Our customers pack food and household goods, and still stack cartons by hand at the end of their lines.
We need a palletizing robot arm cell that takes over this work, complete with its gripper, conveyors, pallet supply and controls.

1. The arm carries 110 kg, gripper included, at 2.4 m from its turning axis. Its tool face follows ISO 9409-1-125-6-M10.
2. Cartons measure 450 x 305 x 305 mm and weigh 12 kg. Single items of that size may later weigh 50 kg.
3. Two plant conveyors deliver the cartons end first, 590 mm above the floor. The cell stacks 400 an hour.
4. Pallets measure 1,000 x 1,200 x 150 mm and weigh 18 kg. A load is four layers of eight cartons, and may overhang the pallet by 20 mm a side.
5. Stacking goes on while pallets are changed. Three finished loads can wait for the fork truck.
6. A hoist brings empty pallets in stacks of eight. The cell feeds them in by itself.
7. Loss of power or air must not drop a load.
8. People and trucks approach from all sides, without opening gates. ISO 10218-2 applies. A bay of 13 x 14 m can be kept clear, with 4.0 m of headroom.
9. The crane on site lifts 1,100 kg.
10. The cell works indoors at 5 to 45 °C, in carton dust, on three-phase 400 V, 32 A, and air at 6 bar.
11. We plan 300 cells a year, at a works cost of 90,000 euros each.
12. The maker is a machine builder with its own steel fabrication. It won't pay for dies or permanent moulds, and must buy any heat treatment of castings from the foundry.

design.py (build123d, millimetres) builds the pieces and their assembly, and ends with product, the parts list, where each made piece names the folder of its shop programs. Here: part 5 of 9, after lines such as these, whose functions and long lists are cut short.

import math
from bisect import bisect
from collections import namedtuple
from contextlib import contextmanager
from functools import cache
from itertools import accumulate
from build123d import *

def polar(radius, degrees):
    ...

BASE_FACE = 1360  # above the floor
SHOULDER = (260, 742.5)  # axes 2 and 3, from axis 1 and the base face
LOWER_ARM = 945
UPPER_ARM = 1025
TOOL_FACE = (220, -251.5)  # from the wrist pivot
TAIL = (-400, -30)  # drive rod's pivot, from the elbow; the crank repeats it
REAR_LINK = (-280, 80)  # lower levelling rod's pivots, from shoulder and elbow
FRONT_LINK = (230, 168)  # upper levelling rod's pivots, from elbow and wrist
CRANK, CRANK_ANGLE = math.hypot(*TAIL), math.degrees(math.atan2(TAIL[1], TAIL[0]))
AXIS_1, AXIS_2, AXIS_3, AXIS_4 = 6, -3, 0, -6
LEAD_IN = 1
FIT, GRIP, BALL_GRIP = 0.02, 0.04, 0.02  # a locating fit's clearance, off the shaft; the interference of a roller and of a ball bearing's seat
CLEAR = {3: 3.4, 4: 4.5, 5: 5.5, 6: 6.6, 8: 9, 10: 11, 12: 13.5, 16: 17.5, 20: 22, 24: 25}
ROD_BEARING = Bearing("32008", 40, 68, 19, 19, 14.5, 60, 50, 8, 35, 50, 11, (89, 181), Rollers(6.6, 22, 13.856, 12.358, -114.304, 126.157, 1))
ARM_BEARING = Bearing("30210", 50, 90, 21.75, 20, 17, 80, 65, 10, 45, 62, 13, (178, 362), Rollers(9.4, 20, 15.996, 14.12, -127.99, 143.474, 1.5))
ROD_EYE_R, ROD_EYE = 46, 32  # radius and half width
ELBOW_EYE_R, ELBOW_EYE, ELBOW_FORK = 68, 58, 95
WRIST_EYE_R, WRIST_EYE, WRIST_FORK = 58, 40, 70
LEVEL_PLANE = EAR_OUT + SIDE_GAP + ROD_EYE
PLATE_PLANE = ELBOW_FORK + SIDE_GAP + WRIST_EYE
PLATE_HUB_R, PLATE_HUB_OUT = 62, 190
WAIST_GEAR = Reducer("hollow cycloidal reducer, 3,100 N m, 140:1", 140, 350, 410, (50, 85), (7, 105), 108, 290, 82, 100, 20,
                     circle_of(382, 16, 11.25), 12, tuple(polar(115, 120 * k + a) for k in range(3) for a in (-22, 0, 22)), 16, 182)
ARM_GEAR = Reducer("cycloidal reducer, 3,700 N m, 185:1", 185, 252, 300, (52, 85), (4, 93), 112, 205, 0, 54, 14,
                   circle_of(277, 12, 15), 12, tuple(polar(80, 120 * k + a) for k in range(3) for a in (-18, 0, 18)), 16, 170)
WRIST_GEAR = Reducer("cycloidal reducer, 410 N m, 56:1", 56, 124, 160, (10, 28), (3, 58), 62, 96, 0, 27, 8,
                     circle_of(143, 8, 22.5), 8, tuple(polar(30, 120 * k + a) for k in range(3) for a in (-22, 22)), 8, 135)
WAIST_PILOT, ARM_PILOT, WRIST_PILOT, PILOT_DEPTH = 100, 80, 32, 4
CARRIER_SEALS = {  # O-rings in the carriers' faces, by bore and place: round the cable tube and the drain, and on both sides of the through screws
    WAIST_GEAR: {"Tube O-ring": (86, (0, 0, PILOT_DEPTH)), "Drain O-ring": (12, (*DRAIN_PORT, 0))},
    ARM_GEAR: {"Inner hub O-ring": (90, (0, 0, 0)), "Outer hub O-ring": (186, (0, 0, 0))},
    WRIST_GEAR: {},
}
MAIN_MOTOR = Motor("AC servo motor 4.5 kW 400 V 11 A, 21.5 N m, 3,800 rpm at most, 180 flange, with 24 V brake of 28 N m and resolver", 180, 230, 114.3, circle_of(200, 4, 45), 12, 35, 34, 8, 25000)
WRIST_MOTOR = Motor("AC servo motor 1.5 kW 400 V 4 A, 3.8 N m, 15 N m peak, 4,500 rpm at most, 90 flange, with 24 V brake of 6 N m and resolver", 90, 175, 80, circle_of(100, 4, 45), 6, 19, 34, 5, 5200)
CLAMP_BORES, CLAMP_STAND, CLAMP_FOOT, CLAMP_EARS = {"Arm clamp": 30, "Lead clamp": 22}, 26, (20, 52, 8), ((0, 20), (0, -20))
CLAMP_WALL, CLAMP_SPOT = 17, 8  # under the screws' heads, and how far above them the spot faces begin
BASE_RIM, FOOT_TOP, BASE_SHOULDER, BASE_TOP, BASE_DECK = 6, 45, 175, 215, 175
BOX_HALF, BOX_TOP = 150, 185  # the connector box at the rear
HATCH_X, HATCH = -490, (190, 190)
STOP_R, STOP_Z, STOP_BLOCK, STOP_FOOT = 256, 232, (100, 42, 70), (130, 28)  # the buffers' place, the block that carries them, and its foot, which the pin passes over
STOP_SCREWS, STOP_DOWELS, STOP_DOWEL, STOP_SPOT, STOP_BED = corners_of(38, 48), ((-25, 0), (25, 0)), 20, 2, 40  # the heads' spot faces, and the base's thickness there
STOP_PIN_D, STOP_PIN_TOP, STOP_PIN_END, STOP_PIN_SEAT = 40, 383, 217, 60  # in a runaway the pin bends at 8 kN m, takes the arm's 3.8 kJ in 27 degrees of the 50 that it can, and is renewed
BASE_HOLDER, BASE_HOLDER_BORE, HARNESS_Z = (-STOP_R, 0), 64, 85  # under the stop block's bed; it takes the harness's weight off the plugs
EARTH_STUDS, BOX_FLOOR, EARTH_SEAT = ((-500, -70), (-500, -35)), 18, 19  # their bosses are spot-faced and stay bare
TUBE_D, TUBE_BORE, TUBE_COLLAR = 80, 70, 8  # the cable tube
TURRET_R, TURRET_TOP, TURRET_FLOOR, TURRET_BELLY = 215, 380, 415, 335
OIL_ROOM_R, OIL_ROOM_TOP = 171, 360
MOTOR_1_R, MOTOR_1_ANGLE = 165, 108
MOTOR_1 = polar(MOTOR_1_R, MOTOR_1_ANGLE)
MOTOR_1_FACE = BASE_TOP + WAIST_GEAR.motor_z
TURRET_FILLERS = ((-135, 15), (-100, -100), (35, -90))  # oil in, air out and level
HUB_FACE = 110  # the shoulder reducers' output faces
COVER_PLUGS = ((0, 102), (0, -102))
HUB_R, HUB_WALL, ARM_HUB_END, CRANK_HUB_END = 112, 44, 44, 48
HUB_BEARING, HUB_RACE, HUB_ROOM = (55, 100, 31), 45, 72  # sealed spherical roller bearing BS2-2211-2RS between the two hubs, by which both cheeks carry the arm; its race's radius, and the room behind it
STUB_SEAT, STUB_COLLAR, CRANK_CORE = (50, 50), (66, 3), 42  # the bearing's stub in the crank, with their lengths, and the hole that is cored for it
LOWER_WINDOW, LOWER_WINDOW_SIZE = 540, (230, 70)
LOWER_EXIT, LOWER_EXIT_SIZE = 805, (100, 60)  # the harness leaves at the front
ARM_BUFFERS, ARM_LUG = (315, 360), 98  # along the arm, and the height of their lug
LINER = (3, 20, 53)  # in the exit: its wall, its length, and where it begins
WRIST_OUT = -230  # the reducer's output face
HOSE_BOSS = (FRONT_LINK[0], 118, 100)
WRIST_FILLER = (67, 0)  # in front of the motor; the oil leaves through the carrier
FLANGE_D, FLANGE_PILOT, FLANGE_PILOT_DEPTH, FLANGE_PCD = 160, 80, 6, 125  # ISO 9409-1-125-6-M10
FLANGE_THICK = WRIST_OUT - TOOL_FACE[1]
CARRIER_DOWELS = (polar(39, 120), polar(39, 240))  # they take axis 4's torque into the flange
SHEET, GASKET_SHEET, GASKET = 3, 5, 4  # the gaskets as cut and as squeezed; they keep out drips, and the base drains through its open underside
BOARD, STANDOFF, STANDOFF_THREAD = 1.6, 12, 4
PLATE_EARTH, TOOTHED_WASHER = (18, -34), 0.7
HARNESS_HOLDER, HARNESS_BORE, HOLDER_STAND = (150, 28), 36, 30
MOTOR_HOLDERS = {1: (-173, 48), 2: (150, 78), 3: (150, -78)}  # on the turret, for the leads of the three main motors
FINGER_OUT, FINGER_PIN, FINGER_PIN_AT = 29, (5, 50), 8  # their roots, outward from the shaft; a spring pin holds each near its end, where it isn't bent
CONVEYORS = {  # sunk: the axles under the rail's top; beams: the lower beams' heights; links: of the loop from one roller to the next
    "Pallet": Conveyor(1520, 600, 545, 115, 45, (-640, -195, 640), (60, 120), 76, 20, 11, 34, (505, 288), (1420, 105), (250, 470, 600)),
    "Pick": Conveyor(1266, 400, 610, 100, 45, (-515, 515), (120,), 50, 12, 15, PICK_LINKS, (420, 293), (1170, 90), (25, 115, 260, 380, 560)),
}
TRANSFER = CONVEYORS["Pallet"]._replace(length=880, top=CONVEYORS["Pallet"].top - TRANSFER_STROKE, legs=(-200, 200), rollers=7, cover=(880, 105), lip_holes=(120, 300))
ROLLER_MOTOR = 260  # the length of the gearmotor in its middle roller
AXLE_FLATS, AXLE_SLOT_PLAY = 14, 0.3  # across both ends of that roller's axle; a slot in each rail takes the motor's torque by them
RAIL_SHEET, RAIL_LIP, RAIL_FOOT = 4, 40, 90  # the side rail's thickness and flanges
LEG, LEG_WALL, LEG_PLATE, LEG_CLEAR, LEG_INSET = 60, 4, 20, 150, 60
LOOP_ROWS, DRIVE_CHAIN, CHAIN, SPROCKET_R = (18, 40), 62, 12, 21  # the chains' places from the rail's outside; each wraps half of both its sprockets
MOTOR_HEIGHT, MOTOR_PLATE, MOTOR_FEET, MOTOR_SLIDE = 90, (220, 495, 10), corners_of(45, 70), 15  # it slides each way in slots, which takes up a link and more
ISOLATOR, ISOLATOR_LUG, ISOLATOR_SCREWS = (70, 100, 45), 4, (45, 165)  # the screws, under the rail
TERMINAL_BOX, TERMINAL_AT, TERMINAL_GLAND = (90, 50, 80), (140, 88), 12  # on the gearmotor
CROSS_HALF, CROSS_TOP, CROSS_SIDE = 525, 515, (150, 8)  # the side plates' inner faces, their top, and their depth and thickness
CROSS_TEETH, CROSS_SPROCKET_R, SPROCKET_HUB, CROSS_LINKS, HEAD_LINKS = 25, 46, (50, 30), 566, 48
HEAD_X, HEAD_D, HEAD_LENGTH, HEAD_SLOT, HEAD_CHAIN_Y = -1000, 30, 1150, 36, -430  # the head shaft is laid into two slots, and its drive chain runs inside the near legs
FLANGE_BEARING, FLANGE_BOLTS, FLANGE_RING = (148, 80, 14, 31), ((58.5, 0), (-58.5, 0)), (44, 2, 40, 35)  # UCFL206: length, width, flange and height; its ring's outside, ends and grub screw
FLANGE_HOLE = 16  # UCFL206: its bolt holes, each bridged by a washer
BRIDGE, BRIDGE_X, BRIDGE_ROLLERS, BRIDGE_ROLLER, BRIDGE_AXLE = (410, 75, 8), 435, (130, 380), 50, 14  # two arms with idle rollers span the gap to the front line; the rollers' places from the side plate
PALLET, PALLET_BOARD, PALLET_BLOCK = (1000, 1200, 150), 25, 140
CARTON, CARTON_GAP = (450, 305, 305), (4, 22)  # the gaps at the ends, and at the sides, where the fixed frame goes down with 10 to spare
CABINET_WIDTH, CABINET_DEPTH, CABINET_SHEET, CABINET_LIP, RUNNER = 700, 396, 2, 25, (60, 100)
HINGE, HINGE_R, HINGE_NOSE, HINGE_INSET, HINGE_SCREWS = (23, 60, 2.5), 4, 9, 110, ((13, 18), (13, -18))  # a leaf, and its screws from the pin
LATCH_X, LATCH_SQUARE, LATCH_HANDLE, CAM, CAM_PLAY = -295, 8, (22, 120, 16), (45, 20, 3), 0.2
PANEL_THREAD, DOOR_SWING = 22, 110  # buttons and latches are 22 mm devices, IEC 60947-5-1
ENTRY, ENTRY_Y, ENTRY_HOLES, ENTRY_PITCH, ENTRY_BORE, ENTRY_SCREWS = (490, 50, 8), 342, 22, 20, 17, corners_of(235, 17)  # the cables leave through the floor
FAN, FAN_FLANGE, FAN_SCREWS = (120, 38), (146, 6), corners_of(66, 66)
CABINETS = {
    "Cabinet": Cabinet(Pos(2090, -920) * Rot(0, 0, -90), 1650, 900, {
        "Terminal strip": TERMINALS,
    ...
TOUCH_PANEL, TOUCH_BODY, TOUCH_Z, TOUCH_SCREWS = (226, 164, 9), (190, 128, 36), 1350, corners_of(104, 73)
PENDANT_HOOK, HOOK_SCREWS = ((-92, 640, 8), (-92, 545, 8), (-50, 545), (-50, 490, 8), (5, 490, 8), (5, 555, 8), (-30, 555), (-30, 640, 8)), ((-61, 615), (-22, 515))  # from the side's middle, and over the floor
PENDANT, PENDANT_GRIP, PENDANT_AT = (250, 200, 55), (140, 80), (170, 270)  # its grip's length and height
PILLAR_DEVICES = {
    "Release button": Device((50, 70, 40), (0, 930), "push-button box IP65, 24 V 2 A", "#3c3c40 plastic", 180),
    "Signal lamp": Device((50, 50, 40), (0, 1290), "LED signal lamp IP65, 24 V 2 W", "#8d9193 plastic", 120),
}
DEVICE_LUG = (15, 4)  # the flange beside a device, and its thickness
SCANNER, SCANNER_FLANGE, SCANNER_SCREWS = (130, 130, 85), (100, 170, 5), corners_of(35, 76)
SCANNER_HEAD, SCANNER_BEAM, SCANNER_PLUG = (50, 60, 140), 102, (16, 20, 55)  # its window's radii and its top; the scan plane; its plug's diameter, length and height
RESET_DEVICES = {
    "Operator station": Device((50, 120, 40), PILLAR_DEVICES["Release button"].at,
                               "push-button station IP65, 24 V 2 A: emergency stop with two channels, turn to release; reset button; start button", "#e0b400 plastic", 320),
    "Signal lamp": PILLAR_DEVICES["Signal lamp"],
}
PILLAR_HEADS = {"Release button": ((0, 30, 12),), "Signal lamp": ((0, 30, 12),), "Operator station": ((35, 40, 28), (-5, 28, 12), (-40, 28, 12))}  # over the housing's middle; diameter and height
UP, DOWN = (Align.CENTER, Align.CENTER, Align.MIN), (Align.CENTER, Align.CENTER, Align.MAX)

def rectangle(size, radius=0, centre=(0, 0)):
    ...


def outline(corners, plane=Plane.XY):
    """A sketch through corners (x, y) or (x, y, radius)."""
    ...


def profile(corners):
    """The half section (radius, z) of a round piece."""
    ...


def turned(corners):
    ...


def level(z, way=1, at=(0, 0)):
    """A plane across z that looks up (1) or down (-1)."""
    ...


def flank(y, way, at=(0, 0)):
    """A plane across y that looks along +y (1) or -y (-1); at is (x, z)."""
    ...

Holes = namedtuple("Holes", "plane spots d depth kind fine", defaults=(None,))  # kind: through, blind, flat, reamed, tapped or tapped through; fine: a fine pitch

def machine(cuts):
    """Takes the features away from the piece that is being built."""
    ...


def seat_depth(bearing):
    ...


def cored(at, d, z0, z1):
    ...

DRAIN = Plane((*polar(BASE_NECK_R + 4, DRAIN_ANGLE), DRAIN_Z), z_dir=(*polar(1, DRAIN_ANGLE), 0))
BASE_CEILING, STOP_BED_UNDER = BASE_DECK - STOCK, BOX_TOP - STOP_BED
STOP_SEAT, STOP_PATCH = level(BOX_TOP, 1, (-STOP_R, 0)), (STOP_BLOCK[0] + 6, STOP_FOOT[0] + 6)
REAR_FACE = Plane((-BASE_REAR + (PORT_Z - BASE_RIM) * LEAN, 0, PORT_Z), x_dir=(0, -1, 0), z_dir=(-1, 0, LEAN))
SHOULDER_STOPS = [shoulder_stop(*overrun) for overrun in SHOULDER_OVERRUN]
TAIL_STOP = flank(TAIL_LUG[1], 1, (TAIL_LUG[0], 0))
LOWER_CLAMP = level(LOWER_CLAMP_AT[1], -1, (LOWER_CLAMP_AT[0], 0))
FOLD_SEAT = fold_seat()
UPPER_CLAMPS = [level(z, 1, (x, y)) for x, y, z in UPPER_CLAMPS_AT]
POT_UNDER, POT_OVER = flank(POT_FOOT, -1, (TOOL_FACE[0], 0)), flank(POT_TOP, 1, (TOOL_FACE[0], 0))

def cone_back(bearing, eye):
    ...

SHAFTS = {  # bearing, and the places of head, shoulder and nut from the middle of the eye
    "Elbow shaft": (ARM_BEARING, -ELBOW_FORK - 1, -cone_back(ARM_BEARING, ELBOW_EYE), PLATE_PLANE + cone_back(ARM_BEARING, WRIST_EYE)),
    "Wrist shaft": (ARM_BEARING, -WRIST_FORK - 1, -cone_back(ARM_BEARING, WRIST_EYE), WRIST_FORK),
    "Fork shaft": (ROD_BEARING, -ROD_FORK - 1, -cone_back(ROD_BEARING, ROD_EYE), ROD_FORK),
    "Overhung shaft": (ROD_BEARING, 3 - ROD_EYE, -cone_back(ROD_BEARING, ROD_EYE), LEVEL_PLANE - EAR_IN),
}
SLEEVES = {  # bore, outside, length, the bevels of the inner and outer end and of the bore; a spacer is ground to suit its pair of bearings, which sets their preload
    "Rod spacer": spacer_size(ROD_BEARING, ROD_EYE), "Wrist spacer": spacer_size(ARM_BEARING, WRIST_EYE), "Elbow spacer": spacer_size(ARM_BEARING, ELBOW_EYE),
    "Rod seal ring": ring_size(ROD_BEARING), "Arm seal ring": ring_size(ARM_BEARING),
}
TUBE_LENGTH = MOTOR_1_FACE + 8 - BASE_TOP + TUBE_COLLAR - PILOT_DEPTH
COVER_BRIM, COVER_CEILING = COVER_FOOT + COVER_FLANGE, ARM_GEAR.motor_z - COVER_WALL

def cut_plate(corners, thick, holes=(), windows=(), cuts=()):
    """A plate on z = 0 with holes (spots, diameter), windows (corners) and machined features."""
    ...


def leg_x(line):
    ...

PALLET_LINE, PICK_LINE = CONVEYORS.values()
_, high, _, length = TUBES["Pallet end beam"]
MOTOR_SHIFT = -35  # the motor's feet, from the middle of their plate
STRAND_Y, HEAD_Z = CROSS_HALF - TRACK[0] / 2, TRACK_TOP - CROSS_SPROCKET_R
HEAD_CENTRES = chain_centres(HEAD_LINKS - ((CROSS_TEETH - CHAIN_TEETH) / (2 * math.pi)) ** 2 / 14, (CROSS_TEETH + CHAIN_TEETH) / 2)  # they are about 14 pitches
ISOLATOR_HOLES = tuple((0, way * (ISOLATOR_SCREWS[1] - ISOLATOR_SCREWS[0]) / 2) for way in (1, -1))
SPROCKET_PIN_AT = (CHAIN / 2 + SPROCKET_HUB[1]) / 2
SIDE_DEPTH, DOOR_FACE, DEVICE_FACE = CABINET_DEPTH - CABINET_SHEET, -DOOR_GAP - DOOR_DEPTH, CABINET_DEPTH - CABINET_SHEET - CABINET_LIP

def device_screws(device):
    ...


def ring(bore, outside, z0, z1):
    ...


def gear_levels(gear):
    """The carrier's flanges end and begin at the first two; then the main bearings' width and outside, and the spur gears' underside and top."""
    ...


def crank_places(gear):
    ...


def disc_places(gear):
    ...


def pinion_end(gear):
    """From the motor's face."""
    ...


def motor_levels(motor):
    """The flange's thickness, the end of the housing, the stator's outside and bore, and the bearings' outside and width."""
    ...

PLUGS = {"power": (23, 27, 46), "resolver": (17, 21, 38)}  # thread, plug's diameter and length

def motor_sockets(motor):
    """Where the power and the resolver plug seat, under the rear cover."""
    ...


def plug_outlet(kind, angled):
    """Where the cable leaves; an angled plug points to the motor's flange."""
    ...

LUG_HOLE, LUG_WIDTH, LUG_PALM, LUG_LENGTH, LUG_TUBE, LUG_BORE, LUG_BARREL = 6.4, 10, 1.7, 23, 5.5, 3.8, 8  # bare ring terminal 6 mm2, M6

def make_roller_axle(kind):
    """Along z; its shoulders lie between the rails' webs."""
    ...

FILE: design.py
def make_motor_axle():
    """The gearmotor sits on it, inside the roller; its ends have flats."""
    d, web, end = TRANSFER.axle, TRANSFER.half - RAIL_SHEET, TRANSFER.half + 8
    with BuildPart() as axle:
        add(make_roller_axle("Pallet"))
        Cylinder(PALLET_LINE.roller / 2 - 4, ROLLER_MOTOR)
        with BuildSketch(level(web), level(-web, -1)):
            Circle(d / 2)
        extrude(amount=end - web)
        with BuildSketch(level(web), level(-web, -1)):
            with GridLocations(0, AXLE_FLATS + d, 1, 2):
                Rectangle(d, d)
        extrude(amount=end - web, mode=Mode.SUBTRACT)
        ends = axle.edges().group_by(Axis.Z)
        chamfer(ends[0] + ends[-1], LEAD_IN)
    return axle.part


@cache
def make_roller_tube(kind):
    """With its bearings and its sprockets, which are drawn to the roots of their teeth."""
    line = CONVEYORS[kind]
    r, bore, end, hub = line.roller / 2, line.axle / 2 - 0.95, leg_x(line) - 20, line.half - RAIL_SHEET - 6.2
    with BuildPart() as roller:
        revolve(profile([(bore, -hub), (SPROCKET_R, -hub), (SPROCKET_R, -end), (r, -end), (r, end), (bore + 4, end), (bore + 4, hub), (bore, hub),
                         (bore, end - 15), (r - 2, end - 15), (r - 2, 15 - end), (bore, 15 - end)]), Axis.Z)
    return roller.part


@cache
def make_chain(centres, radius=SPROCKET_R):
    """A closed roller chain on two sprockets, along x."""
    with BuildPart() as chain:
        with BuildSketch():
            SlotCenterToCenter(centres, 2 * (radius + CHAIN))
            SlotCenterToCenter(centres, 2 * radius, mode=Mode.SUBTRACT)
        extrude(amount=CHAIN / 2, both=True)
    return chain.part


def make_head_chain():
    """From the large sprocket along x to the small one."""
    wrap = math.degrees(math.acos((CROSS_SPROCKET_R - SPROCKET_R) / HEAD_CENTRES))
    with BuildPart() as chain:
        with BuildSketch():
            for over, mode in ((CHAIN, Mode.ADD), (0, Mode.SUBTRACT)):
                with BuildLine():
                    large = CenterArc((0, 0), CROSS_SPROCKET_R + over, wrap, 360 - 2 * wrap)
                    small = CenterArc((HEAD_CENTRES, 0), SPROCKET_R + over, -wrap, 2 * wrap)
                    Line(large @ 1, small @ 0)
                    Line(small @ 1, large @ 0)
                make_face(mode=mode)
        extrude(amount=CHAIN / 2, both=True)
    return chain.part


@cache
def make_head_sprocket():
    """Drawn to the roots of its teeth, with the hub toward +z."""
    (hub, length), r = SPROCKET_HUB, HEAD_D / 2 + FIT
    with BuildPart() as sprocket:
        revolve(profile([(r, -CHAIN / 2), (CROSS_SPROCKET_R, -CHAIN / 2), (CROSS_SPROCKET_R, CHAIN / 2), (hub / 2, CHAIN / 2), (hub / 2, length), (r, length)]), Axis.Z)
        machine([Holes(flank(hub / 2, 1, (0, SPROCKET_PIN_AT)), ((0, 0),), FINGER_PIN[0], hub + 1, "through")])
    return sprocket.part


TAIL_AT, TAIL_THREAD = CROSS_HALF - STRAND_Y, 27


@cache
def make_tail_axle():
    """Drawn from the side plate's inner face, with the inner ring of its sprocket's bearing."""
    near, far = TAIL_AT - CHAIN / 2 - 0.1, TAIL_AT + CHAIN / 2 + 0.1
    return turned([(6, 0), (18, 0), (18, near), (10, near), (10, far), (15, far), (15, far + 5), (0, far + 5), (0, TAIL_THREAD), (6, TAIL_THREAD)])


@cache
def make_tail_sprocket():
    return ring(20.06, 2 * CROSS_SPROCKET_R, TAIL_AT - CHAIN / 2, TAIL_AT + CHAIN / 2)


@cache
def make_flange_bearing():
    """A two-bolt flange unit, drawn from the face that it is screwed to."""
    (length, width, flange, height), bolt = FLANGE_BEARING, FLANGE_BOLTS[0][0]
    tip = length / 2 - bolt
    lean = math.asin((width / 2 - tip) / bolt)
    x, y = bolt + tip / math.sin(lean), width / 2 / math.cos(lean)
    with BuildPart() as housing:
        extrude(outline([(x, 0, tip), (0, y, width / 2), (-x, 0, tip), (0, -y, width / 2)]), flange, dir=(0, 0, 1))
        add(turned([(0, flange), (width / 2 - 2, flange), (width / 2 - 3, height, 5), (0, height)]))
        machine([Holes(level(height), ((0, 0),), FLANGE_RING[0] + 0.1, height + 1, "through"), Holes(level(height), ((0, 0),), 58, 3, "flat"), Holes(level(flange), FLANGE_BOLTS, FLANGE_HOLE, flange + 1, "through")])
    return housing.part


FLANGE_GRUB = Plane((HEAD_D / 2 + 6, 0, FLANGE_RING[3]), z_dir=(1, 0, 0)).location


@cache
def make_flange_ring():
    with BuildPart() as inner:
        add(ring(HEAD_D + 2 * FIT, *FLANGE_RING[:3]))
        machine([Holes(Plane(FLANGE_GRUB), ((0, 0),), 6, 8, "through")])
    return inner.part


BRIDGE_THREAD = 15


@cache
def make_bridge_axle():
    """Along z, with a thread in each end."""
    r = BRIDGE_AXLE / 2
    half = [(0, BRIDGE_X - BRIDGE_THREAD), (4, BRIDGE_X - BRIDGE_THREAD), (4, BRIDGE_X), (r + 2, BRIDGE_X), (r + 2, BRIDGE_X - 5), (r, BRIDGE_X - 5)]
    return turned([*half, *((u, -z) for u, z in half[::-1])])


@cache
def make_bridge_roller():
    r, bore, end = BRIDGE_ROLLER / 2, BRIDGE_AXLE / 2 + 0.05, BRIDGE_X - 5.2
    half = [(r, end), (bore, end), (bore, end - 15), (r - 1.5, end - 15)]
    return turned([*half, *((u, -z) for u, z in half[::-1])])


MOTOR_NOSE = MOTOR_PLATE[0] / 2 + MOTOR_SHIFT + LEG / 2 + LEG_INSET - DRIVE_CHAIN  # from its feet to the sprocket
MOTOR_AXIS = Plane((0, 0, MOTOR_HEIGHT), x_dir=(0, 1, 0), z_dir=(1, 0, 0))


@cache
def make_gearmotor():
    """It stands on its feet, with the shaft toward -x."""
    with BuildPart() as case:
        extrude(outline(rectangle((124, 170), 10)), 15, dir=(0, 0, 1))
        extrude(outline([(-55, 10), (55, 10), (55, 160, 45), (-55, 160, 45)], Plane.YZ), 62, both=True)
        with Locations(MOTOR_AXIS):
            add(turned([(0, 60), (72, 60), (72, 230), (78, 230), (78, 310, 18), (0, 310)]))
            add(turned([(0, -62), (11.03, -62), (11.03, -20), (0, -20)]), mode=Mode.SUBTRACT)
            add(turned([(0, 80), (50, 80), (50, 290), (0, 290)]), mode=Mode.SUBTRACT)
        with Locations((*TERMINAL_AT, MOTOR_HEIGHT)):
            Box(*TERMINAL_BOX)
            with Locations((0, TERMINAL_GLAND)):
                Cylinder(9, TERMINAL_BOX[0] + 2 * TERMINAL_GLAND, rotation=(0, 90, 0))  # a gland on each side
        machine([Holes(level(15), MOTOR_FEET, CLEAR[10], 16, "through")])
    return case.part


@cache
def make_gearmotor_shaft():
    with BuildPart() as shaft:
        with Locations(MOTOR_AXIS):
            add(turned([(0, -20), (11, -20), (11, 10 - MOTOR_NOSE), (SPROCKET_R, 10 - MOTOR_NOSE), (SPROCKET_R, -8 - MOTOR_NOSE), (0, -8 - MOTOR_NOSE)]))
    return shaft.part


@cache
def make_isolator():
    """Its back lies on z = 0, with the gland toward +x, the inlet toward -x and the knob in front."""
    width, height, depth = ISOLATOR
    with BuildPart() as box:
        extrude(outline(rectangle((width, height), 8)), depth, dir=(0, 0, 1))
        extrude(outline(rectangle((24, height + 40), 6)), ISOLATOR_LUG, dir=(0, 0, 1))
        with Locations(Pos(0, 0, depth / 2) * Rot(0, 90, 0)):
            add(turned([(0, -width / 2 - 18), (16, -width / 2 - 18), (16, 0), (9, 0), (9, width / 2 + 12), (0, width / 2 + 12)]))
        with Locations((0, 0, depth)):
            Cylinder(18, 4, align=UP)
            Box(8, 34, 14, align=UP)
        machine([Holes(level(ISOLATOR_LUG), ISOLATOR_HOLES, CLEAR[4], ISOLATOR_LUG + 1, "through")])
    return box.part


DEVICES = {name: device for cabinet in CABINETS.values() for name, device in cabinet.devices.items()} | PILLAR_DEVICES | RESET_DEVICES


@cache
def make_device(name):
    """A housing whose back lies on z = 0, with a flange for its screws on each side"""
    (width, height, depth), (lug, thick) = DEVICES[name].size, DEVICE_LUG
    with BuildPart() as housing:
        extrude(outline(rectangle((width + 2 * lug, height), 3)), thick, dir=(0, 0, 1))
        extrude(outline(rectangle((width, height), 3)), depth, dir=(0, 0, 1))
        with Locations((0, 0, thick)):
            Box(width - 6, height - 6, depth - 2 * thick, align=UP, mode=Mode.SUBTRACT)
        for y, d, high in PILLAR_HEADS.get(name, ()):
            with Locations((0, y)):
                add(turned([(0, depth), (d / 2, depth), (d / 2, depth + high, 4), (0, depth + high)]))
        machine([Holes(level(thick), device_screws(DEVICES[name]), CLEAR[4], thick + 1, "through")])
    return housing.part


def make_scanner():
    """It looks along x, with its plug in the blind quarter behind."""
    (low, high, top), (d, length, z) = SCANNER_HEAD, SCANNER_PLUG
    with BuildPart() as scanner:
        add(cut_plate(rectangle(SCANNER_FLANGE[:2], 6), SCANNER_FLANGE[2], [(SCANNER_SCREWS, CLEAR[6])]))
        extrude(outline(rectangle(SCANNER[:2], 20)), SCANNER[2], dir=(0, 0, 1))
        revolve(profile([(0, SCANNER[2]), (low, SCANNER[2]), (high, top, 5), (0, top)]), Axis.Z)
        with Locations(Pos(-SCANNER[0] / 2, 0, z) * Rot(0, -90, 0)):
            Cylinder(d / 2, length, align=UP)
    return scanner.part


def make_touch_panel():
    """Its bezel lies on z = 0."""
    (width, height, thick), (*body_size, depth) = TOUCH_PANEL, TOUCH_BODY
    with BuildPart() as panel:
        extrude(outline(rectangle((width, height), 6)), thick, dir=(0, 0, 1))
        extrude(outline(rectangle(body_size, 3)), depth, dir=(0, 0, -1))
        extrude(outline(rectangle((width - 60, height - 56), 2), level(thick)), 2, dir=(0, 0, -1), mode=Mode.SUBTRACT)  # the screen
        machine([Holes(level(0, -1), TOUCH_SCREWS, 4, 7, "flat")])
    return panel.part


PANEL_NECK, BUTTON_DEPTH = 14, 45
BUTTON_HEADS = {"Start button": [(15, 0), (15, 10, 2), (11, 10), (11, 13, 1), (0, 13)], "Mode switch": [(15, 0), (15, 10, 2), (0, 10)],
                "Stop button": [(15, 0), (15, 14), (11, 14), (11, 22), (20, 22), (20, 36, 8), (0, 36)]}

def make_panel_button(name):
    """Its collar lies on z = 0, with the thread and the contacts behind it."""
    r = PANEL_THREAD / 2
    with BuildPart() as button:
        revolve(profile([(0, -BUTTON_DEPTH), (r - 1.5, -BUTTON_DEPTH), (r - 1.5, -PANEL_NECK), (r, -PANEL_NECK), (r, 0), *BUTTON_HEADS[name]]), Axis.Z)
        if name == "Mode switch":
            Box(7, 26, 26, align=UP)
    return button.part


CAM_AT = DOOR_FACE - CABINET_SHEET - CAM_PLAY  # the cam's face, from the door's outside
LATCH_COLLAR, LATCH_BORE, LATCH_THREAD = 5, 13, 14


@cache
def make_latch_housing():
    r, bore = PANEL_THREAD / 2, LATCH_BORE / 2 + 0.03
    return turned([(bore, CAM_AT + 0.2), (r - 1.5, CAM_AT + 0.2), (r - 1.5, -PANEL_NECK), (r, -PANEL_NECK), (r, 0), (14, 0), (14, LATCH_COLLAR), (bore, LATCH_COLLAR)])


@cache
def make_latch_handle():
    """It hangs down when the door is locked; its spindle ends in a square for the cam."""
    (width, length, height), end = LATCH_HANDLE, CAM_AT - CAM[2] + 0.2
    with BuildPart() as handle:
        extrude(outline(rectangle((width, length), 9, (0, (width - length) / 2)), level(LATCH_COLLAR + 0.1)), height, dir=(0, 0, 1))
        add(cored((0, 0), LATCH_BORE, CAM_AT, LATCH_COLLAR + 1))
        extrude(outline(rectangle((LATCH_SQUARE, LATCH_SQUARE), 0.5), level(end)), CAM[2], dir=(0, 0, 1))
        machine([Holes(level(end, -1), ((0, 0),), 6, LATCH_THREAD, "flat")])
    return handle.part


@cache
def make_hinge_leaf(way):
    """The pin lies along z, and the leaves on x = -HINGE_R: the fixed one (1) along +y, with the pin and two knuckles, the door's (-1) along -y."""
    (width, height, thick), knuckle = HINGE, HINGE[1] / 6
    spans = ((-height / 2, -knuckle - 0.1), (knuckle + 0.1, height / 2)) if way > 0 else ((-knuckle, knuckle),)
    with BuildPart() as leaf:
        extrude(outline([(-HINGE_R, way * (HINGE_R + 1)), (thick - HINGE_R, way * (HINGE_R + 1)), (thick - HINGE_R, way * width), (-HINGE_R, way * width)]), height / 2, both=True)
        for low, high in spans:
            add(cored((0, 0), 2 * HINGE_R - 0.2, low, high))
            extrude(outline([(-HINGE_R, 0), (thick - HINGE_R, 0), (thick - HINGE_R, way * width / 4), (-HINGE_R, way * width / 4)], level(low)), high - low, dir=(0, 0, 1))
        if way > 0:
            Box(2 * HINGE_R, 2 * HINGE_NOSE + 2, 2 * knuckle + 0.2, mode=Mode.SUBTRACT)
            Cylinder(HINGE_R / 2, height)
        else:  # its nose lands on the cabinet's side when the door is open
            nose = [(-HINGE_R / 2, 0), (HINGE_R - 1, 0), (0, HINGE_NOSE), (-HINGE_R, HINGE_NOSE), (-HINGE_R, HINGE_R + 1)]
            extrude(outline(nose, Plane.XY.rotated((0, 0, -DOOR_SWING))), knuckle, both=True)
            Cylinder(HINGE_R / 2 + 0.03, height, mode=Mode.SUBTRACT)
        machine([Holes(Plane.YZ.offset(thick - HINGE_R), tuple((way * y, z) for y, z in HINGE_SCREWS), CLEAR[4], thick + 1, "through")])
    return leaf.part


@cache
def make_fan():
    """Its louvred flange lies on z = 0, with the fan behind it."""
    (side, depth), (flange, thick) = FAN, FAN_FLANGE
    with BuildPart() as fan:
        extrude(outline(rectangle((flange, flange), 6)), thick, dir=(0, 0, 1))
        extrude(outline(rectangle((side, side), 6)), depth, dir=(0, 0, -1))
        add(ring(44, side - 6, -depth, -4), mode=Mode.SUBTRACT)
        with GridLocations(11, 0, 10, 1):
            Box(6, side - 14, 2 * thick, mode=Mode.SUBTRACT)
        machine([Holes(level(thick), FAN_SCREWS, CLEAR[4], thick + 1, "through")])
    return fan.part


ENTRY_PLACES = tuple((k - (ENTRY_HOLES - 1) / 2) * ENTRY_PITCH for k in range(ENTRY_HOLES))


@cache
def make_cable_entry():
    """Each grommet grips its cable, or is blind; all are drawn at their widest"""
    return cut_plate(rectangle(ENTRY[:2], 5), ENTRY[2], [(tuple((x, 0) for x in ENTRY_PLACES), ENTRY_BORE), (ENTRY_SCREWS, CLEAR[4])])


@cache
def make_eye_bolt():
    """DIN 580 M8, drawn from under its collar."""
    with BuildPart() as bolt:
        add(turned([(0, -13), (4, -13), (4, 0), (10, 0), (10, 4), (6, 7), (0, 7)]))
        with Locations((0, 0, 19)):
            Torus(14, 4, rotation=(90, 0, 0))
    return bolt.part


def make_pendant_holder():
    """Drawn like the side that it lies on, from the floor."""
    with BuildPart() as holder:
        extrude(outline(PENDANT_HOOK), 12, dir=(0, 0, -1))
        machine([Holes(level(0), HOOK_SCREWS, 4, 7, "flat")])
    return holder.part


def make_pendant():
    """It lies on its back: the screen, and toward +x the grip with the stop button and the joystick."""
    (length, width, height), (grip, top), x = PENDANT, PENDANT_GRIP, PENDANT[0] / 2
    with BuildPart() as pendant:
        extrude(outline([(-x, 0, 8), (x + grip, 0, 5), (x + grip, 20, 10), (x + 30, top, 25), (x - 40, top, 15), (x - 60, height, 10), (-x, height, 20)], Plane.XZ), width / 2, both=True)
        extrude(outline(rectangle((length - 110, width - 60), 4, (-30, 0)), level(height)), 3, dir=(0, 0, -1), mode=Mode.SUBTRACT)
        for y, head in ((-55, 18), (45, 10)):
            with Locations((x - 8, y, top - 1)):
                add(turned([(0, 0), (7, 0), (7, 12), (head, 12), (head, 26, 6), (0, 26)]))
    return pendant.part


@cache
def make_pallet():
    """A deck on nine blocks and a framed base, open for forks on all four sides."""
    width, length, height = PALLET
    with BuildPart() as pallet:
        extrude(outline(rectangle((width, length), 20)), height, dir=(0, 0, 1))
        for size, turn in ((width, 0), (length, 90)):
            opening = (size - 3 * PALLET_BLOCK) / 2
            with Locations(Rot(0, 0, turn) * Pos(0, 0, PALLET_BOARD)):
                with GridLocations(opening + PALLET_BLOCK, 0, 2, 1):
                    Box(opening, 2 * length, height - 2 * PALLET_BOARD - 10, align=UP, mode=Mode.SUBTRACT)
        with GridLocations((width - PALLET_BLOCK) / 2, (length - PALLET_BLOCK) / 2, 2, 2):
            Box((width - 3 * PALLET_BLOCK) / 2, (length - 3 * PALLET_BLOCK) / 2, PALLET_BOARD, align=UP, mode=Mode.SUBTRACT)
    return pallet.part


@cache
def make_carton():
    with BuildPart() as carton:
        Box(*CARTON, align=UP)
        fillet(carton.edges(), 4)
    return carton.part


# ---------------------------------------------------------------- Assembly

PLACES, BODIES, JOINS, JOINTS, COUPLES = {}, {"frame": []}, [], [], []
MOTOR_FACES, OUTLETS, DRIVEN_BY, CONVEYOR_LEADS = {}, {}, {}, []
MOVING_LEADS, FEEDS = [], []  # leads whose first points lie on a moving body; the cables that run over the floor to the tall cabinet
FLIP = Rot(0, 180, 0)


def along(place, *direction):
    """A direction of that place in the room; its z, if none is given."""
    return tuple(round(v, 6) for v in (place * Pos(*(direction or (0, 0, 1)))).position - place.position)


def spot(place, *point):
    return [round(v, 3) for v in (place * Pos(*(point or (0, 0, 0)))).position]


def name_copies(piece, on, *places):
    """Gives the piece a copy at each place, on that body."""
    known = PLACES.setdefault(piece, [])
    names = [f"{piece}-{len(known) + k + 1}" for k in range(len(places))]
    known.extend(places)
    BODIES.setdefault(on, []).extend(names)
    return names


class Bench:
    """The steps by which one group is built."""

    def __init__(self, name):
        self.name, self.steps = name, []

    def step(self, names, way, travel, before=None):
        move = {"path": [[v * travel for v in way], list(before)]} if before else {"from": way, "travel": travel}
        self.steps.append({"put": names, **(move if self.steps else {})})

    def put(self, piece, on, *places, way=(0, 0, 1), travel=40, before=None, join=None):
        """Copies that come from a direction of the first one's own, and before that along a leg in the room's axes; join is (the other copy, how)."""
        names = name_copies(piece, on, *places)
        self.step(names, along(places[0], *way), travel, before)
        if join:
            JOINS.extend([name, *join] for name in names)
        return names[0]

    def screws(self, m, length, on, face, spots, before=None):
        return self.put(f"Screw M{m}x{length}", on, *[face * Pos(at) for at in spots], travel=length + 5, before=before)

    def take(self, other, way, travel):
        self.steps.append({"group": other.name, "steps": other.steps})
        if all("group" in step for step in self.steps):
            self.steps.append({"put": ["@" + other.name]})
        else:
            self.steps.append({"put": ["@" + other.name], "from": way, "travel": travel})


def hinge(name, on, moves, place, way=1, **more):
    JOINTS.append({"name": name, "type": "hinge", "on": on, "moves": moves, "at": spot(place), "axis": along(place, 0, 0, way), **more})


@contextmanager
def carried_by(body):
    """What is fitted to the frame meanwhile moves with that body instead."""
    count = len(BODIES["frame"])
    yield
    BODIES.setdefault(body, []).extend(BODIES["frame"][count:])
    del BODIES["frame"][count:]


def feed(d, place, out=70, on="frame"):
    """A cable from the tall cabinet to a socket that looks along that place's z."""
    FEEDS.append((d, on, [spot(place), spot(place, 0, 0, out)]))


BASE = Pos(0, 0, BASE_FACE) * Rot(0, 0, 180)
TURRET = BASE * Rot(0, 0, AXIS_1)
AT_SHOULDER = TURRET * Plane.XZ.location * Pos(SHOULDER)
AT_ELBOW = AT_SHOULDER * Pos(polar(LOWER_ARM, 90 - AXIS_2))
AT_WRIST = AT_ELBOW * Pos(polar(UPPER_ARM, -AXIS_3))
ALONG_LOWER, ALONG_UPPER = Rot(0, 0, 90 - AXIS_2), Rot(0, 0, -AXIS_3)
LOWER, UPPER = AT_SHOULDER * ALONG_LOWER, AT_ELBOW * ALONG_UPPER
CRANK_PLACE = AT_SHOULDER * ALONG_UPPER * Rot(0, 0, CRANK_ANGLE)
CRANK_PIN, TAIL_PIN = AT_SHOULDER * Pos((ALONG_UPPER * Pos(TAIL)).position), AT_ELBOW * Pos((ALONG_UPPER * Pos(TAIL)).position)
TURRET_PIN, REAR_PIN = (at * Pos(*REAR_LINK, LEVEL_PLANE) for at in (AT_SHOULDER, AT_ELBOW))
FRONT_PIN, WRIST_PIN = (at * Pos(*FRONT_LINK, LEVEL_PLANE) for at in (AT_ELBOW, AT_WRIST))
AXIS_4_FACE = AT_WRIST * flank(WRIST_OUT, 1, (TOOL_FACE[0], 0)).location
TOOL = AXIS_4_FACE * Rot(0, 0, AXIS_4) * Pos(0, 0, -FLANGE_THICK)
RIGHT, ABOVE, BELOW = along(AT_SHOULDER), (0, 0, 1), (0, 0, -1)


def fit_reducer(bench, size, gear, face, out_face, fixed, output, way, travel):
    """A reducer goes in as one unit, with its O-rings. Returns the copy of one eccentric shaft."""
    front, rear, width, *_ = gear_levels(gear)
    group = Bench(f"reducer of the {output}")
    unit = name_copies(f"{size} reducer case", fixed, face) + name_copies(f"{size} reducer bearing", fixed, face * Pos(0, 0, front - width), face * Pos(0, 0, rear))
    unit += name_copies(f"{size} reducer carrier", output, out_face) + name_copies(f"{size} cycloid disc", output, *[out_face * at for at in disc_places(gear)])
    shafts = name_copies(f"{size} eccentric shaft", output, *[out_face * Pos(at) for at in crank_places(gear)])
    group.step(unit + shafts + (name_copies("Waist centre gear", "centre gear", face) if gear.bore else []), way, 0)
    group.put(f"{size} reducer O-ring", fixed, face * Pos(0, 0, gear.flange_z[1] - 1.2), travel=gear.length)
    for name, (_, at) in CARRIER_SEALS[gear].items():
        group.put(name, output, out_face * Pos(at) * Pos(0, 0, 1.2), way=(0, 0, -1), travel=12)
    if gear is WRIST_GEAR:
        group.put("Oil plug", output, out_face * level(-PILOT_DEPTH, -1).location, travel=15)
    bench.take(group, way, travel)
    return shafts[0]


def fit_motor(bench, axis, size, motor, reducer, gear, on):
    """The motor goes in with its O-ring and the reducer's input gear. Returns the copy of that gear."""
    _, end, *_, width = motor_levels(motor)
    face, rotor, group = MOTOR_FACES[axis], f"rotor {axis}", Bench(f"motor {axis}")
    unit = [name for part in ("housing", "stator", "brake", "resolver", "cover") for name in name_copies(f"{size} motor {part}", on, face)]
    unit += name_copies(f"{size} motor bearing", on, face * Pos(0, 0, 4), face * Pos(0, 0, end - width))
    shaft = name_copies(f"{size} motor rotor", rotor, face)
    group.step(unit + shaft, ABOVE, 0)
    group.put(f"{size} motor O-ring", on, face * Pos(0, 0, 1.2), way=(0, 0, -1))
    pinion = group.put(f"{reducer} input gear", rotor, face, way=(0, 0, -1))
    group.screws(motor.tip, 25 if motor is MAIN_MOTOR else 40, rotor, face * level(pinion_end(gear) + motor.tip + 0.5, -1).location, [(0, 0)])
    bench.take(group, along(face), 80)
    bench.screws(motor.m, 35 if motor is MAIN_MOTOR else 20, on, face * Pos(0, 0, motor_levels(motor)[0]), motor.holes)
    for kind, socket in zip(PLUGS, motor_sockets(motor)):
        bench.put(f"{size} {kind} plug", on, face * socket, travel=20)
        OUTLETS[axis, kind] = face * socket * plug_outlet(kind, motor is MAIN_MOTOR)
    hinge(rotor, on, rotor, face)
    DRIVEN_BY[axis] = [unit[1], shaft[0]]
    return pinion


def fit_bearings(bench, size, bearing, eye, spacer, link, eye_body, shaft_body, place, sealed=(1, -1), ringed=1):
    """Two taper roller bearings back to back in an eye, with their spacer, the ring on the side of the ear, and lip seals."""
    back = eye - seat_depth(bearing)
    for way in (-1, 1):
        side = place * (FLIP if way < 0 else Pos())
        cup = name_copies(f"{size} bearing cup", eye_body, side * Pos(0, 0, back))
        bench.step(cup + name_copies(f"{size} bearing cone", shaft_body, side * Pos(0, 0, back)), along(side), 60)
        JOINS.append([cup[0], link, "press"])
        if way < 0:
            bench.put(spacer, shaft_body, place * Pos(0, 0, -SLEEVES[spacer][2] / 2), travel=2 * eye + 10)
    for way in sealed:
        bench.put(f"{size} lip seal", eye_body, place * (FLIP if way > 0 else Pos()) * Pos(0, 0, -eye), way=(0, 0, -1), travel=20, join=(link, "press"))
    bench.put(f"{size} seal ring", shaft_body, place * (FLIP if ringed < 0 else Pos()) * Pos(0, 0, cone_back(bearing, eye)), travel=25)


def fit_shaft(bench, name, on, place):
    _, head, _, clamp = SHAFTS[name]
    bench.put(name, on, place, way=(0, 0, -1), travel=clamp - head + 20)


def fit_nut(bench, size, shaft, on, place):
    bench.put(f"{size} slotted nut", on, place * Pos(0, 0, SHAFTS[shaft][3]), travel=16)


def rod_with_bearings(piece, on, place, ends, overhung):
    bench = Bench(on)
    link = bench.put(piece, on, place)
    for pin, carrier in ends:
        fit_bearings(bench, "Rod", ROD_BEARING, ROD_EYE, "Rod spacer", link, on, carrier, pin, *(((-1,), -1) if overhung else ()))
    return bench, link


def fit_levelling_rod(bench, piece, on, place, ends):
    group, link = rod_with_bearings(piece, on, place, ends, True)
    bench.take(group, RIGHT, 80)
    for pin, carrier in ends:
        fit_shaft(bench, "Overhung shaft", carrier, pin * FLIP)
        fit_nut(bench, "Rod", "Overhung shaft", carrier, pin * FLIP)
        bench.put("Rod sealing cap", on, pin * FLIP * Pos(0, 0, -ROD_EYE), way=(0, 0, -1), travel=15, join=(link, "press"))


def fit_arm_clamp(bench, piece, on, link, plane, way_in):
    """It goes in by one of the link's openings, through the places way_in, and is screwed to the wall from outside."""
    place = link * plane.location * Pos(0, 0, -CLAMP_WALL) * FLIP
    middle = (place * Pos(0, 0, CLAMP_STAND - 4)).position
    bench.steps.append({"put": name_copies(piece, on, place), "path": legs_between([middle, (place * Pos(0, 0, CLAMP_STAND + 4)).position, *((link * Pos(at)).position for at in way_in)])})
    bench.screws(5, 25, on, link * plane.location, CLAMP_EARS)


def legs_between(points):
    return [[round(v, 2) for v in b - a] for a, b in zip(points, points[1:])]


def build_waist(arm):
    """The reducer is screwed under the turret, and both are set on the base."""
    turret, face = Bench("turret"), Pos(0, 0, BASE_TOP)
    casting = turret.put("Turret", "turret", TURRET)
    turret.put("Tube seal", "turret", TURRET * Pos(0, 0, MOTOR_1_FACE - 5) * FLIP, way=(0, 0, -1), travel=20, join=(casting, "press"))
    MOTOR_FACES[1] = TURRET * Pos(*MOTOR_1, MOTOR_1_FACE) * Rot(0, 0, -90)
    seat = TURRET * Pos(0, 0, OIL_ROOM_TOP)
    rings = name_copies("Centre bearing outer ring", "turret", seat) + name_copies("Centre bearing inner ring", "centre gear", seat)
    turret.step(rings, BELOW, 80)
    JOINS.extend([[rings[0], casting, "press"], [rings[1], "Waist centre gear-1", "press"]])
    shaft = fit_reducer(turret, "Waist", WAIST_GEAR, TURRET * face, BASE * face, "turret", "frame", BELOW, 110)
    turret.screws(12, 55, "turret", TURRET * level(BASE_TOP + WAIST_GEAR.flange_z[0], -1).location, WAIST_GEAR.case_holes)
    turret.put("Stop pin", "turret", TURRET * Pos(STOP_R, 0, STOP_PIN_END), way=(0, 0, -1), travel=STOP_PIN_SEAT + 5)
    turret.screws(12, 50, "turret", TURRET * Pos(0, 0, TURRET_FLOOR), [(STOP_R, 0)])
    turret.put("Oil plug", "turret", *[TURRET * Pos(*at, TURRET_TOP) for at in TURRET_FILLERS], travel=15)
    for at, way_in in ((MOTOR_HOLDERS[2], along(TURRET, 300, -150, 0)), (HARNESS_HOLDER, None), (MOTOR_HOLDERS[3], None)):
        turret.put("Harness holder", "turret", TURRET * Pos(*at, TURRET_FLOOR) * Rot(0, 0, 90), travel=20, before=way_in)
    turret.put("Turret holder", "turret", TURRET * Pos(*MOTOR_HOLDERS[1], TURRET_TOP), travel=20)
    arm.put("Base", "frame", BASE)
    arm.put("Oil plug", "frame", BASE * DRAIN.location, travel=15)
    studs = [BASE * Pos(*at, EARTH_SEAT) * Rot(0, 0, 180) for at in EARTH_STUDS]
    arm.put("Toothed washer", "frame", *studs, travel=BOX_TOP)
    arm.put("Earth terminal", "frame", *[at * Pos(0, 0, TOOTHED_WASHER) for at in studs], travel=BOX_TOP)
    arm.screws(6, 12, "frame", BASE * Pos(0, 0, EARTH_SEAT + TOOTHED_WASHER + LUG_PALM), EARTH_STUDS)
    stop = BASE * STOP_SEAT.location
    arm.put("Stop dowel", "frame", *[stop * Pos(*at, -20) for at in STOP_DOWELS], travel=25, join=("Base-1", "press"))
    arm.put("Stop block", "frame", stop * Plane.YZ.offset(-STOP_BLOCK[0] / 2).location, way=(0, 1, 0))
    arm.screws(12, 50, "frame", stop * Pos(0, 0, STOP_FOOT[1] - STOP_SPOT), STOP_SCREWS)
    for way in (1, -1):
        arm.put("Buffer", "frame", BASE * flank(way * STOP_BLOCK[1] / 2, way, (-STOP_R, STOP_Z)).location, travel=22)
    arm.put("Cable tube", "frame", BASE * Pos(0, 0, BASE_TOP + PILOT_DEPTH - TUBE_COLLAR), travel=10)
    arm.take(turret, ABOVE, TUBE_LENGTH + 10)
    arm.screws(16, 65, "frame", BASE * level(BASE_DECK, -1).location, WAIST_GEAR.out_holes)
    arm.put("Base holder", "frame", BASE * level(STOP_BED_UNDER, -1, BASE_HOLDER).location * Rot(0, 0, 90), travel=20)
    pinion = fit_motor(arm, 1, "Main", MAIN_MOTOR, "Waist", WAIST_GEAR, "turret")
    hinge("axis 1", "frame", "turret", BASE * face, range=[-165 - AXIS_1, 165 - AXIS_1])
    hinge("centre gear", "turret", "centre gear", TURRET * face)
    stage = (MOTOR_1_R - WAIST_GEAR.pinion) / WAIST_GEAR.pinion
    COUPLES.append({"follows": "centre gear", "drive": "axis 1", "ratio": WAIST_GEAR.ratio / stage, "between": ["Waist centre gear-1", shaft], "unit": True})
    COUPLES.append({"follows": "rotor 1", "drive": "centre gear", "ratio": -stage, "between": [pinion, "Waist centre gear-1"], "unit": True})


def build_shoulder(arm):
    """The crank's stub goes into the lower arm's hub bearing. Both are lowered between the cheeks, and the reducers are pushed in from both sides."""
    lower, crank = Bench("lower arm"), Bench("crank")
    link = lower.put("Lower arm", "lower arm", LOWER)
    fit_bearings(lower, "Arm", ARM_BEARING, ELBOW_EYE, "Elbow spacer", link, "lower arm", "upper arm", AT_ELBOW)
    lower.put("Buffer", "lower arm", *[LOWER * flank(ARM_LUG, 1, (x, 0)).location for x in ARM_BUFFERS], travel=22)
    lower.put("Damper", "lower arm", LOWER * TAIL_STOP.location, travel=22)
    fit_arm_clamp(lower, "Arm clamp", "lower arm", LOWER, LOWER_CLAMP, [(LOWER_WINDOW, 0, 0), (LOWER_WINDOW, 0, 100)])
    lower.put("Slot liner", "lower arm", LOWER * flank(-LINER[2], -1, (LOWER_EXIT, 0)).location, travel=30, join=(link, "glue"))
    seat = AT_SHOULDER * Pos(0, 0, ARM_HUB_END - HUB_BEARING[2])
    rings = name_copies("Hub bearing outer ring", "lower arm", seat) + name_copies("Hub bearing inner ring", "crank", seat)
    lower.step(rings, RIGHT, 50)
    JOINS.append([rings[0], link, "press"])
    casting = crank.put("Crank", "crank", CRANK_PLACE)
    crank.put("Hub stub", "crank", CRANK_PLACE * Pos(0, 0, CRANK_HUB_END), way=(0, 0, -1), travel=STUB_SEAT[1] + 5, join=(casting, "press"))
    crank.put("Shoulder damper", "crank", CRANK_PLACE * FOLD_SEAT.location, travel=30)
    lower.take(crank, RIGHT, 100)
    for plane in SHOULDER_STOPS:
        arm.put("Shoulder damper", "turret", TURRET * plane.location, travel=30)
    arm.take(lower, ABOVE, 320)
    for axis, side, link_place, output in ((2, 1, LOWER, "lower arm"), (3, -1, CRANK_PLACE, "crank")):
        face = AT_SHOULDER * (FLIP if side > 0 else Pos()) * Pos(0, 0, HUB_FACE)
        out_face = link_place * level(-side * HUB_FACE, -side).location
        MOTOR_FACES[axis] = face * Pos(0, 0, ARM_GEAR.motor_z)
        shaft = fit_reducer(arm, "Shoulder", ARM_GEAR, face, out_face, "turret", output, along(face), 70)
        arm.screws(16, 140, output, out_face * Pos(0, 0, ARM_GEAR.length), ARM_GEAR.out_holes)
        arm.put("Gearbox cover", "turret", face, travel=90)
        arm.screws(12, 75, "turret", face * Pos(0, 0, COVER_BRIM), ARM_GEAR.case_holes)
        arm.put("Oil plug", "turret", *[MOTOR_FACES[axis] * Pos(at) for at in COVER_PLUGS], travel=15)
        pinion = fit_motor(arm, axis, "Main", MAIN_MOTOR, "Shoulder", ARM_GEAR, "turret")
        COUPLES.append({"follows": f"rotor {axis}", "drive": f"axis {axis}", "ratio": side * ARM_GEAR.ratio, "between": [pinion, shaft], "unit": True})
    hinge("axis 2", "turret", "lower arm", AT_SHOULDER, -1, range=[-40 - AXIS_2, 85 - AXIS_2], after={"axis 3": 22.5 - AXIS_3})
    hinge("axis 3", "turret", "crank", AT_SHOULDER, -1, range=[-20 - AXIS_3, 120 - AXIS_3], after={"axis 2": 50 - AXIS_2})


def build_linkage(arm):
    upper, plate = Bench("upper arm"), Bench("elbow plate")
    link = upper.put("Upper arm", "upper arm", UPPER)
    fit_bearings(upper, "Arm", ARM_BEARING, WRIST_EYE, "Wrist spacer", link, "upper arm", "wrist", AT_WRIST)
    mouth = [(330, 68, 0), (150, 70, 0), (150, -90, 0)]
    fit_arm_clamp(upper, "Lead clamp", "upper arm", UPPER, UPPER_CLAMPS[1], [(520, 50, 0), *mouth])
    fit_arm_clamp(upper, "Arm clamp", "upper arm", UPPER, UPPER_CLAMPS[0], mouth[1:])
    arm.take(upper, ABOVE, 200)
    fit_shaft(arm, "Elbow shaft", "upper arm", AT_ELBOW)
    link, hub = plate.put("Elbow plate", "elbow plate", AT_ELBOW), AT_ELBOW * Pos(0, 0, PLATE_PLANE)
    fit_bearings(plate, "Arm", ARM_BEARING, WRIST_EYE, "Wrist spacer", link, "elbow plate", "upper arm", hub, (-1,), -1)
    arm.take(plate, RIGHT, 100)
    fit_nut(arm, "Arm", "Elbow shaft", "upper arm", AT_ELBOW)
    arm.put("Arm sealing cap", "elbow plate", AT_ELBOW * Pos(0, 0, PLATE_HUB_OUT) * FLIP, way=(0, 0, -1), travel=15, join=(link, "press"))
    ends = ((CRANK_PIN, "crank"), (TAIL_PIN, "upper arm"))
    arm.take(rod_with_bearings("Drive rod", "drive rod", CRANK_PIN * ALONG_LOWER, ends, False)[0], along(AT_SHOULDER, -1, 0, 0), 130)
    for pin, carrier in ends:
        fit_shaft(arm, "Fork shaft", carrier, pin)
        fit_nut(arm, "Rod", "Fork shaft", carrier, pin)
    fit_levelling_rod(arm, "Lower levelling rod", "lower rod", TURRET_PIN * ALONG_LOWER, ((TURRET_PIN, "turret"), (REAR_PIN, "elbow plate")))
    for name, on, moves, place in (("elbow", "lower arm", "upper arm", AT_ELBOW), ("elbow plate", "upper arm", "elbow plate", hub), ("crank pin", "crank", "drive rod", CRANK_PIN),
                                   ("turret pin", "turret", "lower rod", TURRET_PIN), ("front pin", "elbow plate", "upper rod", FRONT_PIN), ("wrist", "upper arm", "wrist", AT_WRIST)):
        hinge(name, on, moves, place)

def build_wrist(arm):
    wrist = Bench("wrist")
    wrist.put("Wrist housing", "wrist", AT_WRIST)
    out_face, MOTOR_FACES[4] = AXIS_4_FACE * Rot(0, 0, AXIS_4), AXIS_4_FACE * Pos(0, 0, WRIST_GEAR.motor_z) * Rot(0, 0, 90)
    shaft = fit_reducer(wrist, "Wrist", WRIST_GEAR, AXIS_4_FACE, out_face, "wrist", "gripper", BELOW, 110)
    wrist.screws(8, 35, "wrist", AXIS_4_FACE * level(WRIST_GEAR.flange_z[0], -1).location, WRIST_GEAR.case_holes)
    wrist.put("Carrier dowel", "gripper", *[out_face * Pos(*at, -10) for at in CARRIER_DOWELS], way=(0, 0, -1), travel=15, join=("Wrist reducer carrier-1", "press"))
    wrist.put("Tool flange", "gripper", TOOL, way=(0, 0, -1), travel=15)
    wrist.screws(8, 20, "gripper", TOOL * level(FLANGE_PILOT_DEPTH + 8.5, -1).location, WRIST_GEAR.out_holes)
    wrist.put("Oil plug", "wrist", AT_WRIST * POT_OVER.location * Pos(WRIST_FILLER), travel=15)
    pinion = fit_motor(wrist, 4, "Wrist", WRIST_MOTOR, "Wrist", WRIST_GEAR, "wrist")
    wrist.put("Hose holder", "wrist", AT_WRIST * level(HOSE_BOSS[2], -1, HOSE_BOSS[:2]).location * Rot(0, 0, 90), travel=20)
    arm.take(wrist, BELOW, 150)
    fit_shaft(arm, "Wrist shaft", "wrist", AT_WRIST)
    fit_nut(arm, "Arm", "Wrist shaft", "wrist", AT_WRIST)
    fit_levelling_rod(arm, "Upper levelling rod", "upper rod", FRONT_PIN * ALONG_UPPER, ((FRONT_PIN, "elbow plate"), (WRIST_PIN, "wrist")))
    hinge("axis 4", "wrist", "gripper", AXIS_4_FACE, range=[-300 - AXIS_4, 300 - AXIS_4])
    COUPLES.append({"follows": "rotor 4", "drive": "axis 4", "ratio": WRIST_GEAR.ratio, "between": [pinion, shaft], "unit": True})


HATCH_PLACE = BASE * Pos(HATCH_X, 0, BOX_TOP + GASKET)
PORT_PLACE = BASE * REAR_FACE.location * Pos(0, 0, GASKET)
PLATE_STUD = PORT_PLACE * Pos(PLATE_EARTH) * FLIP * Rot(0, 0, 90)  # the paint is masked round it
BOARD_UNDER = SHEET - STANDOFF  # the boards hang from the cover, their parts looking down
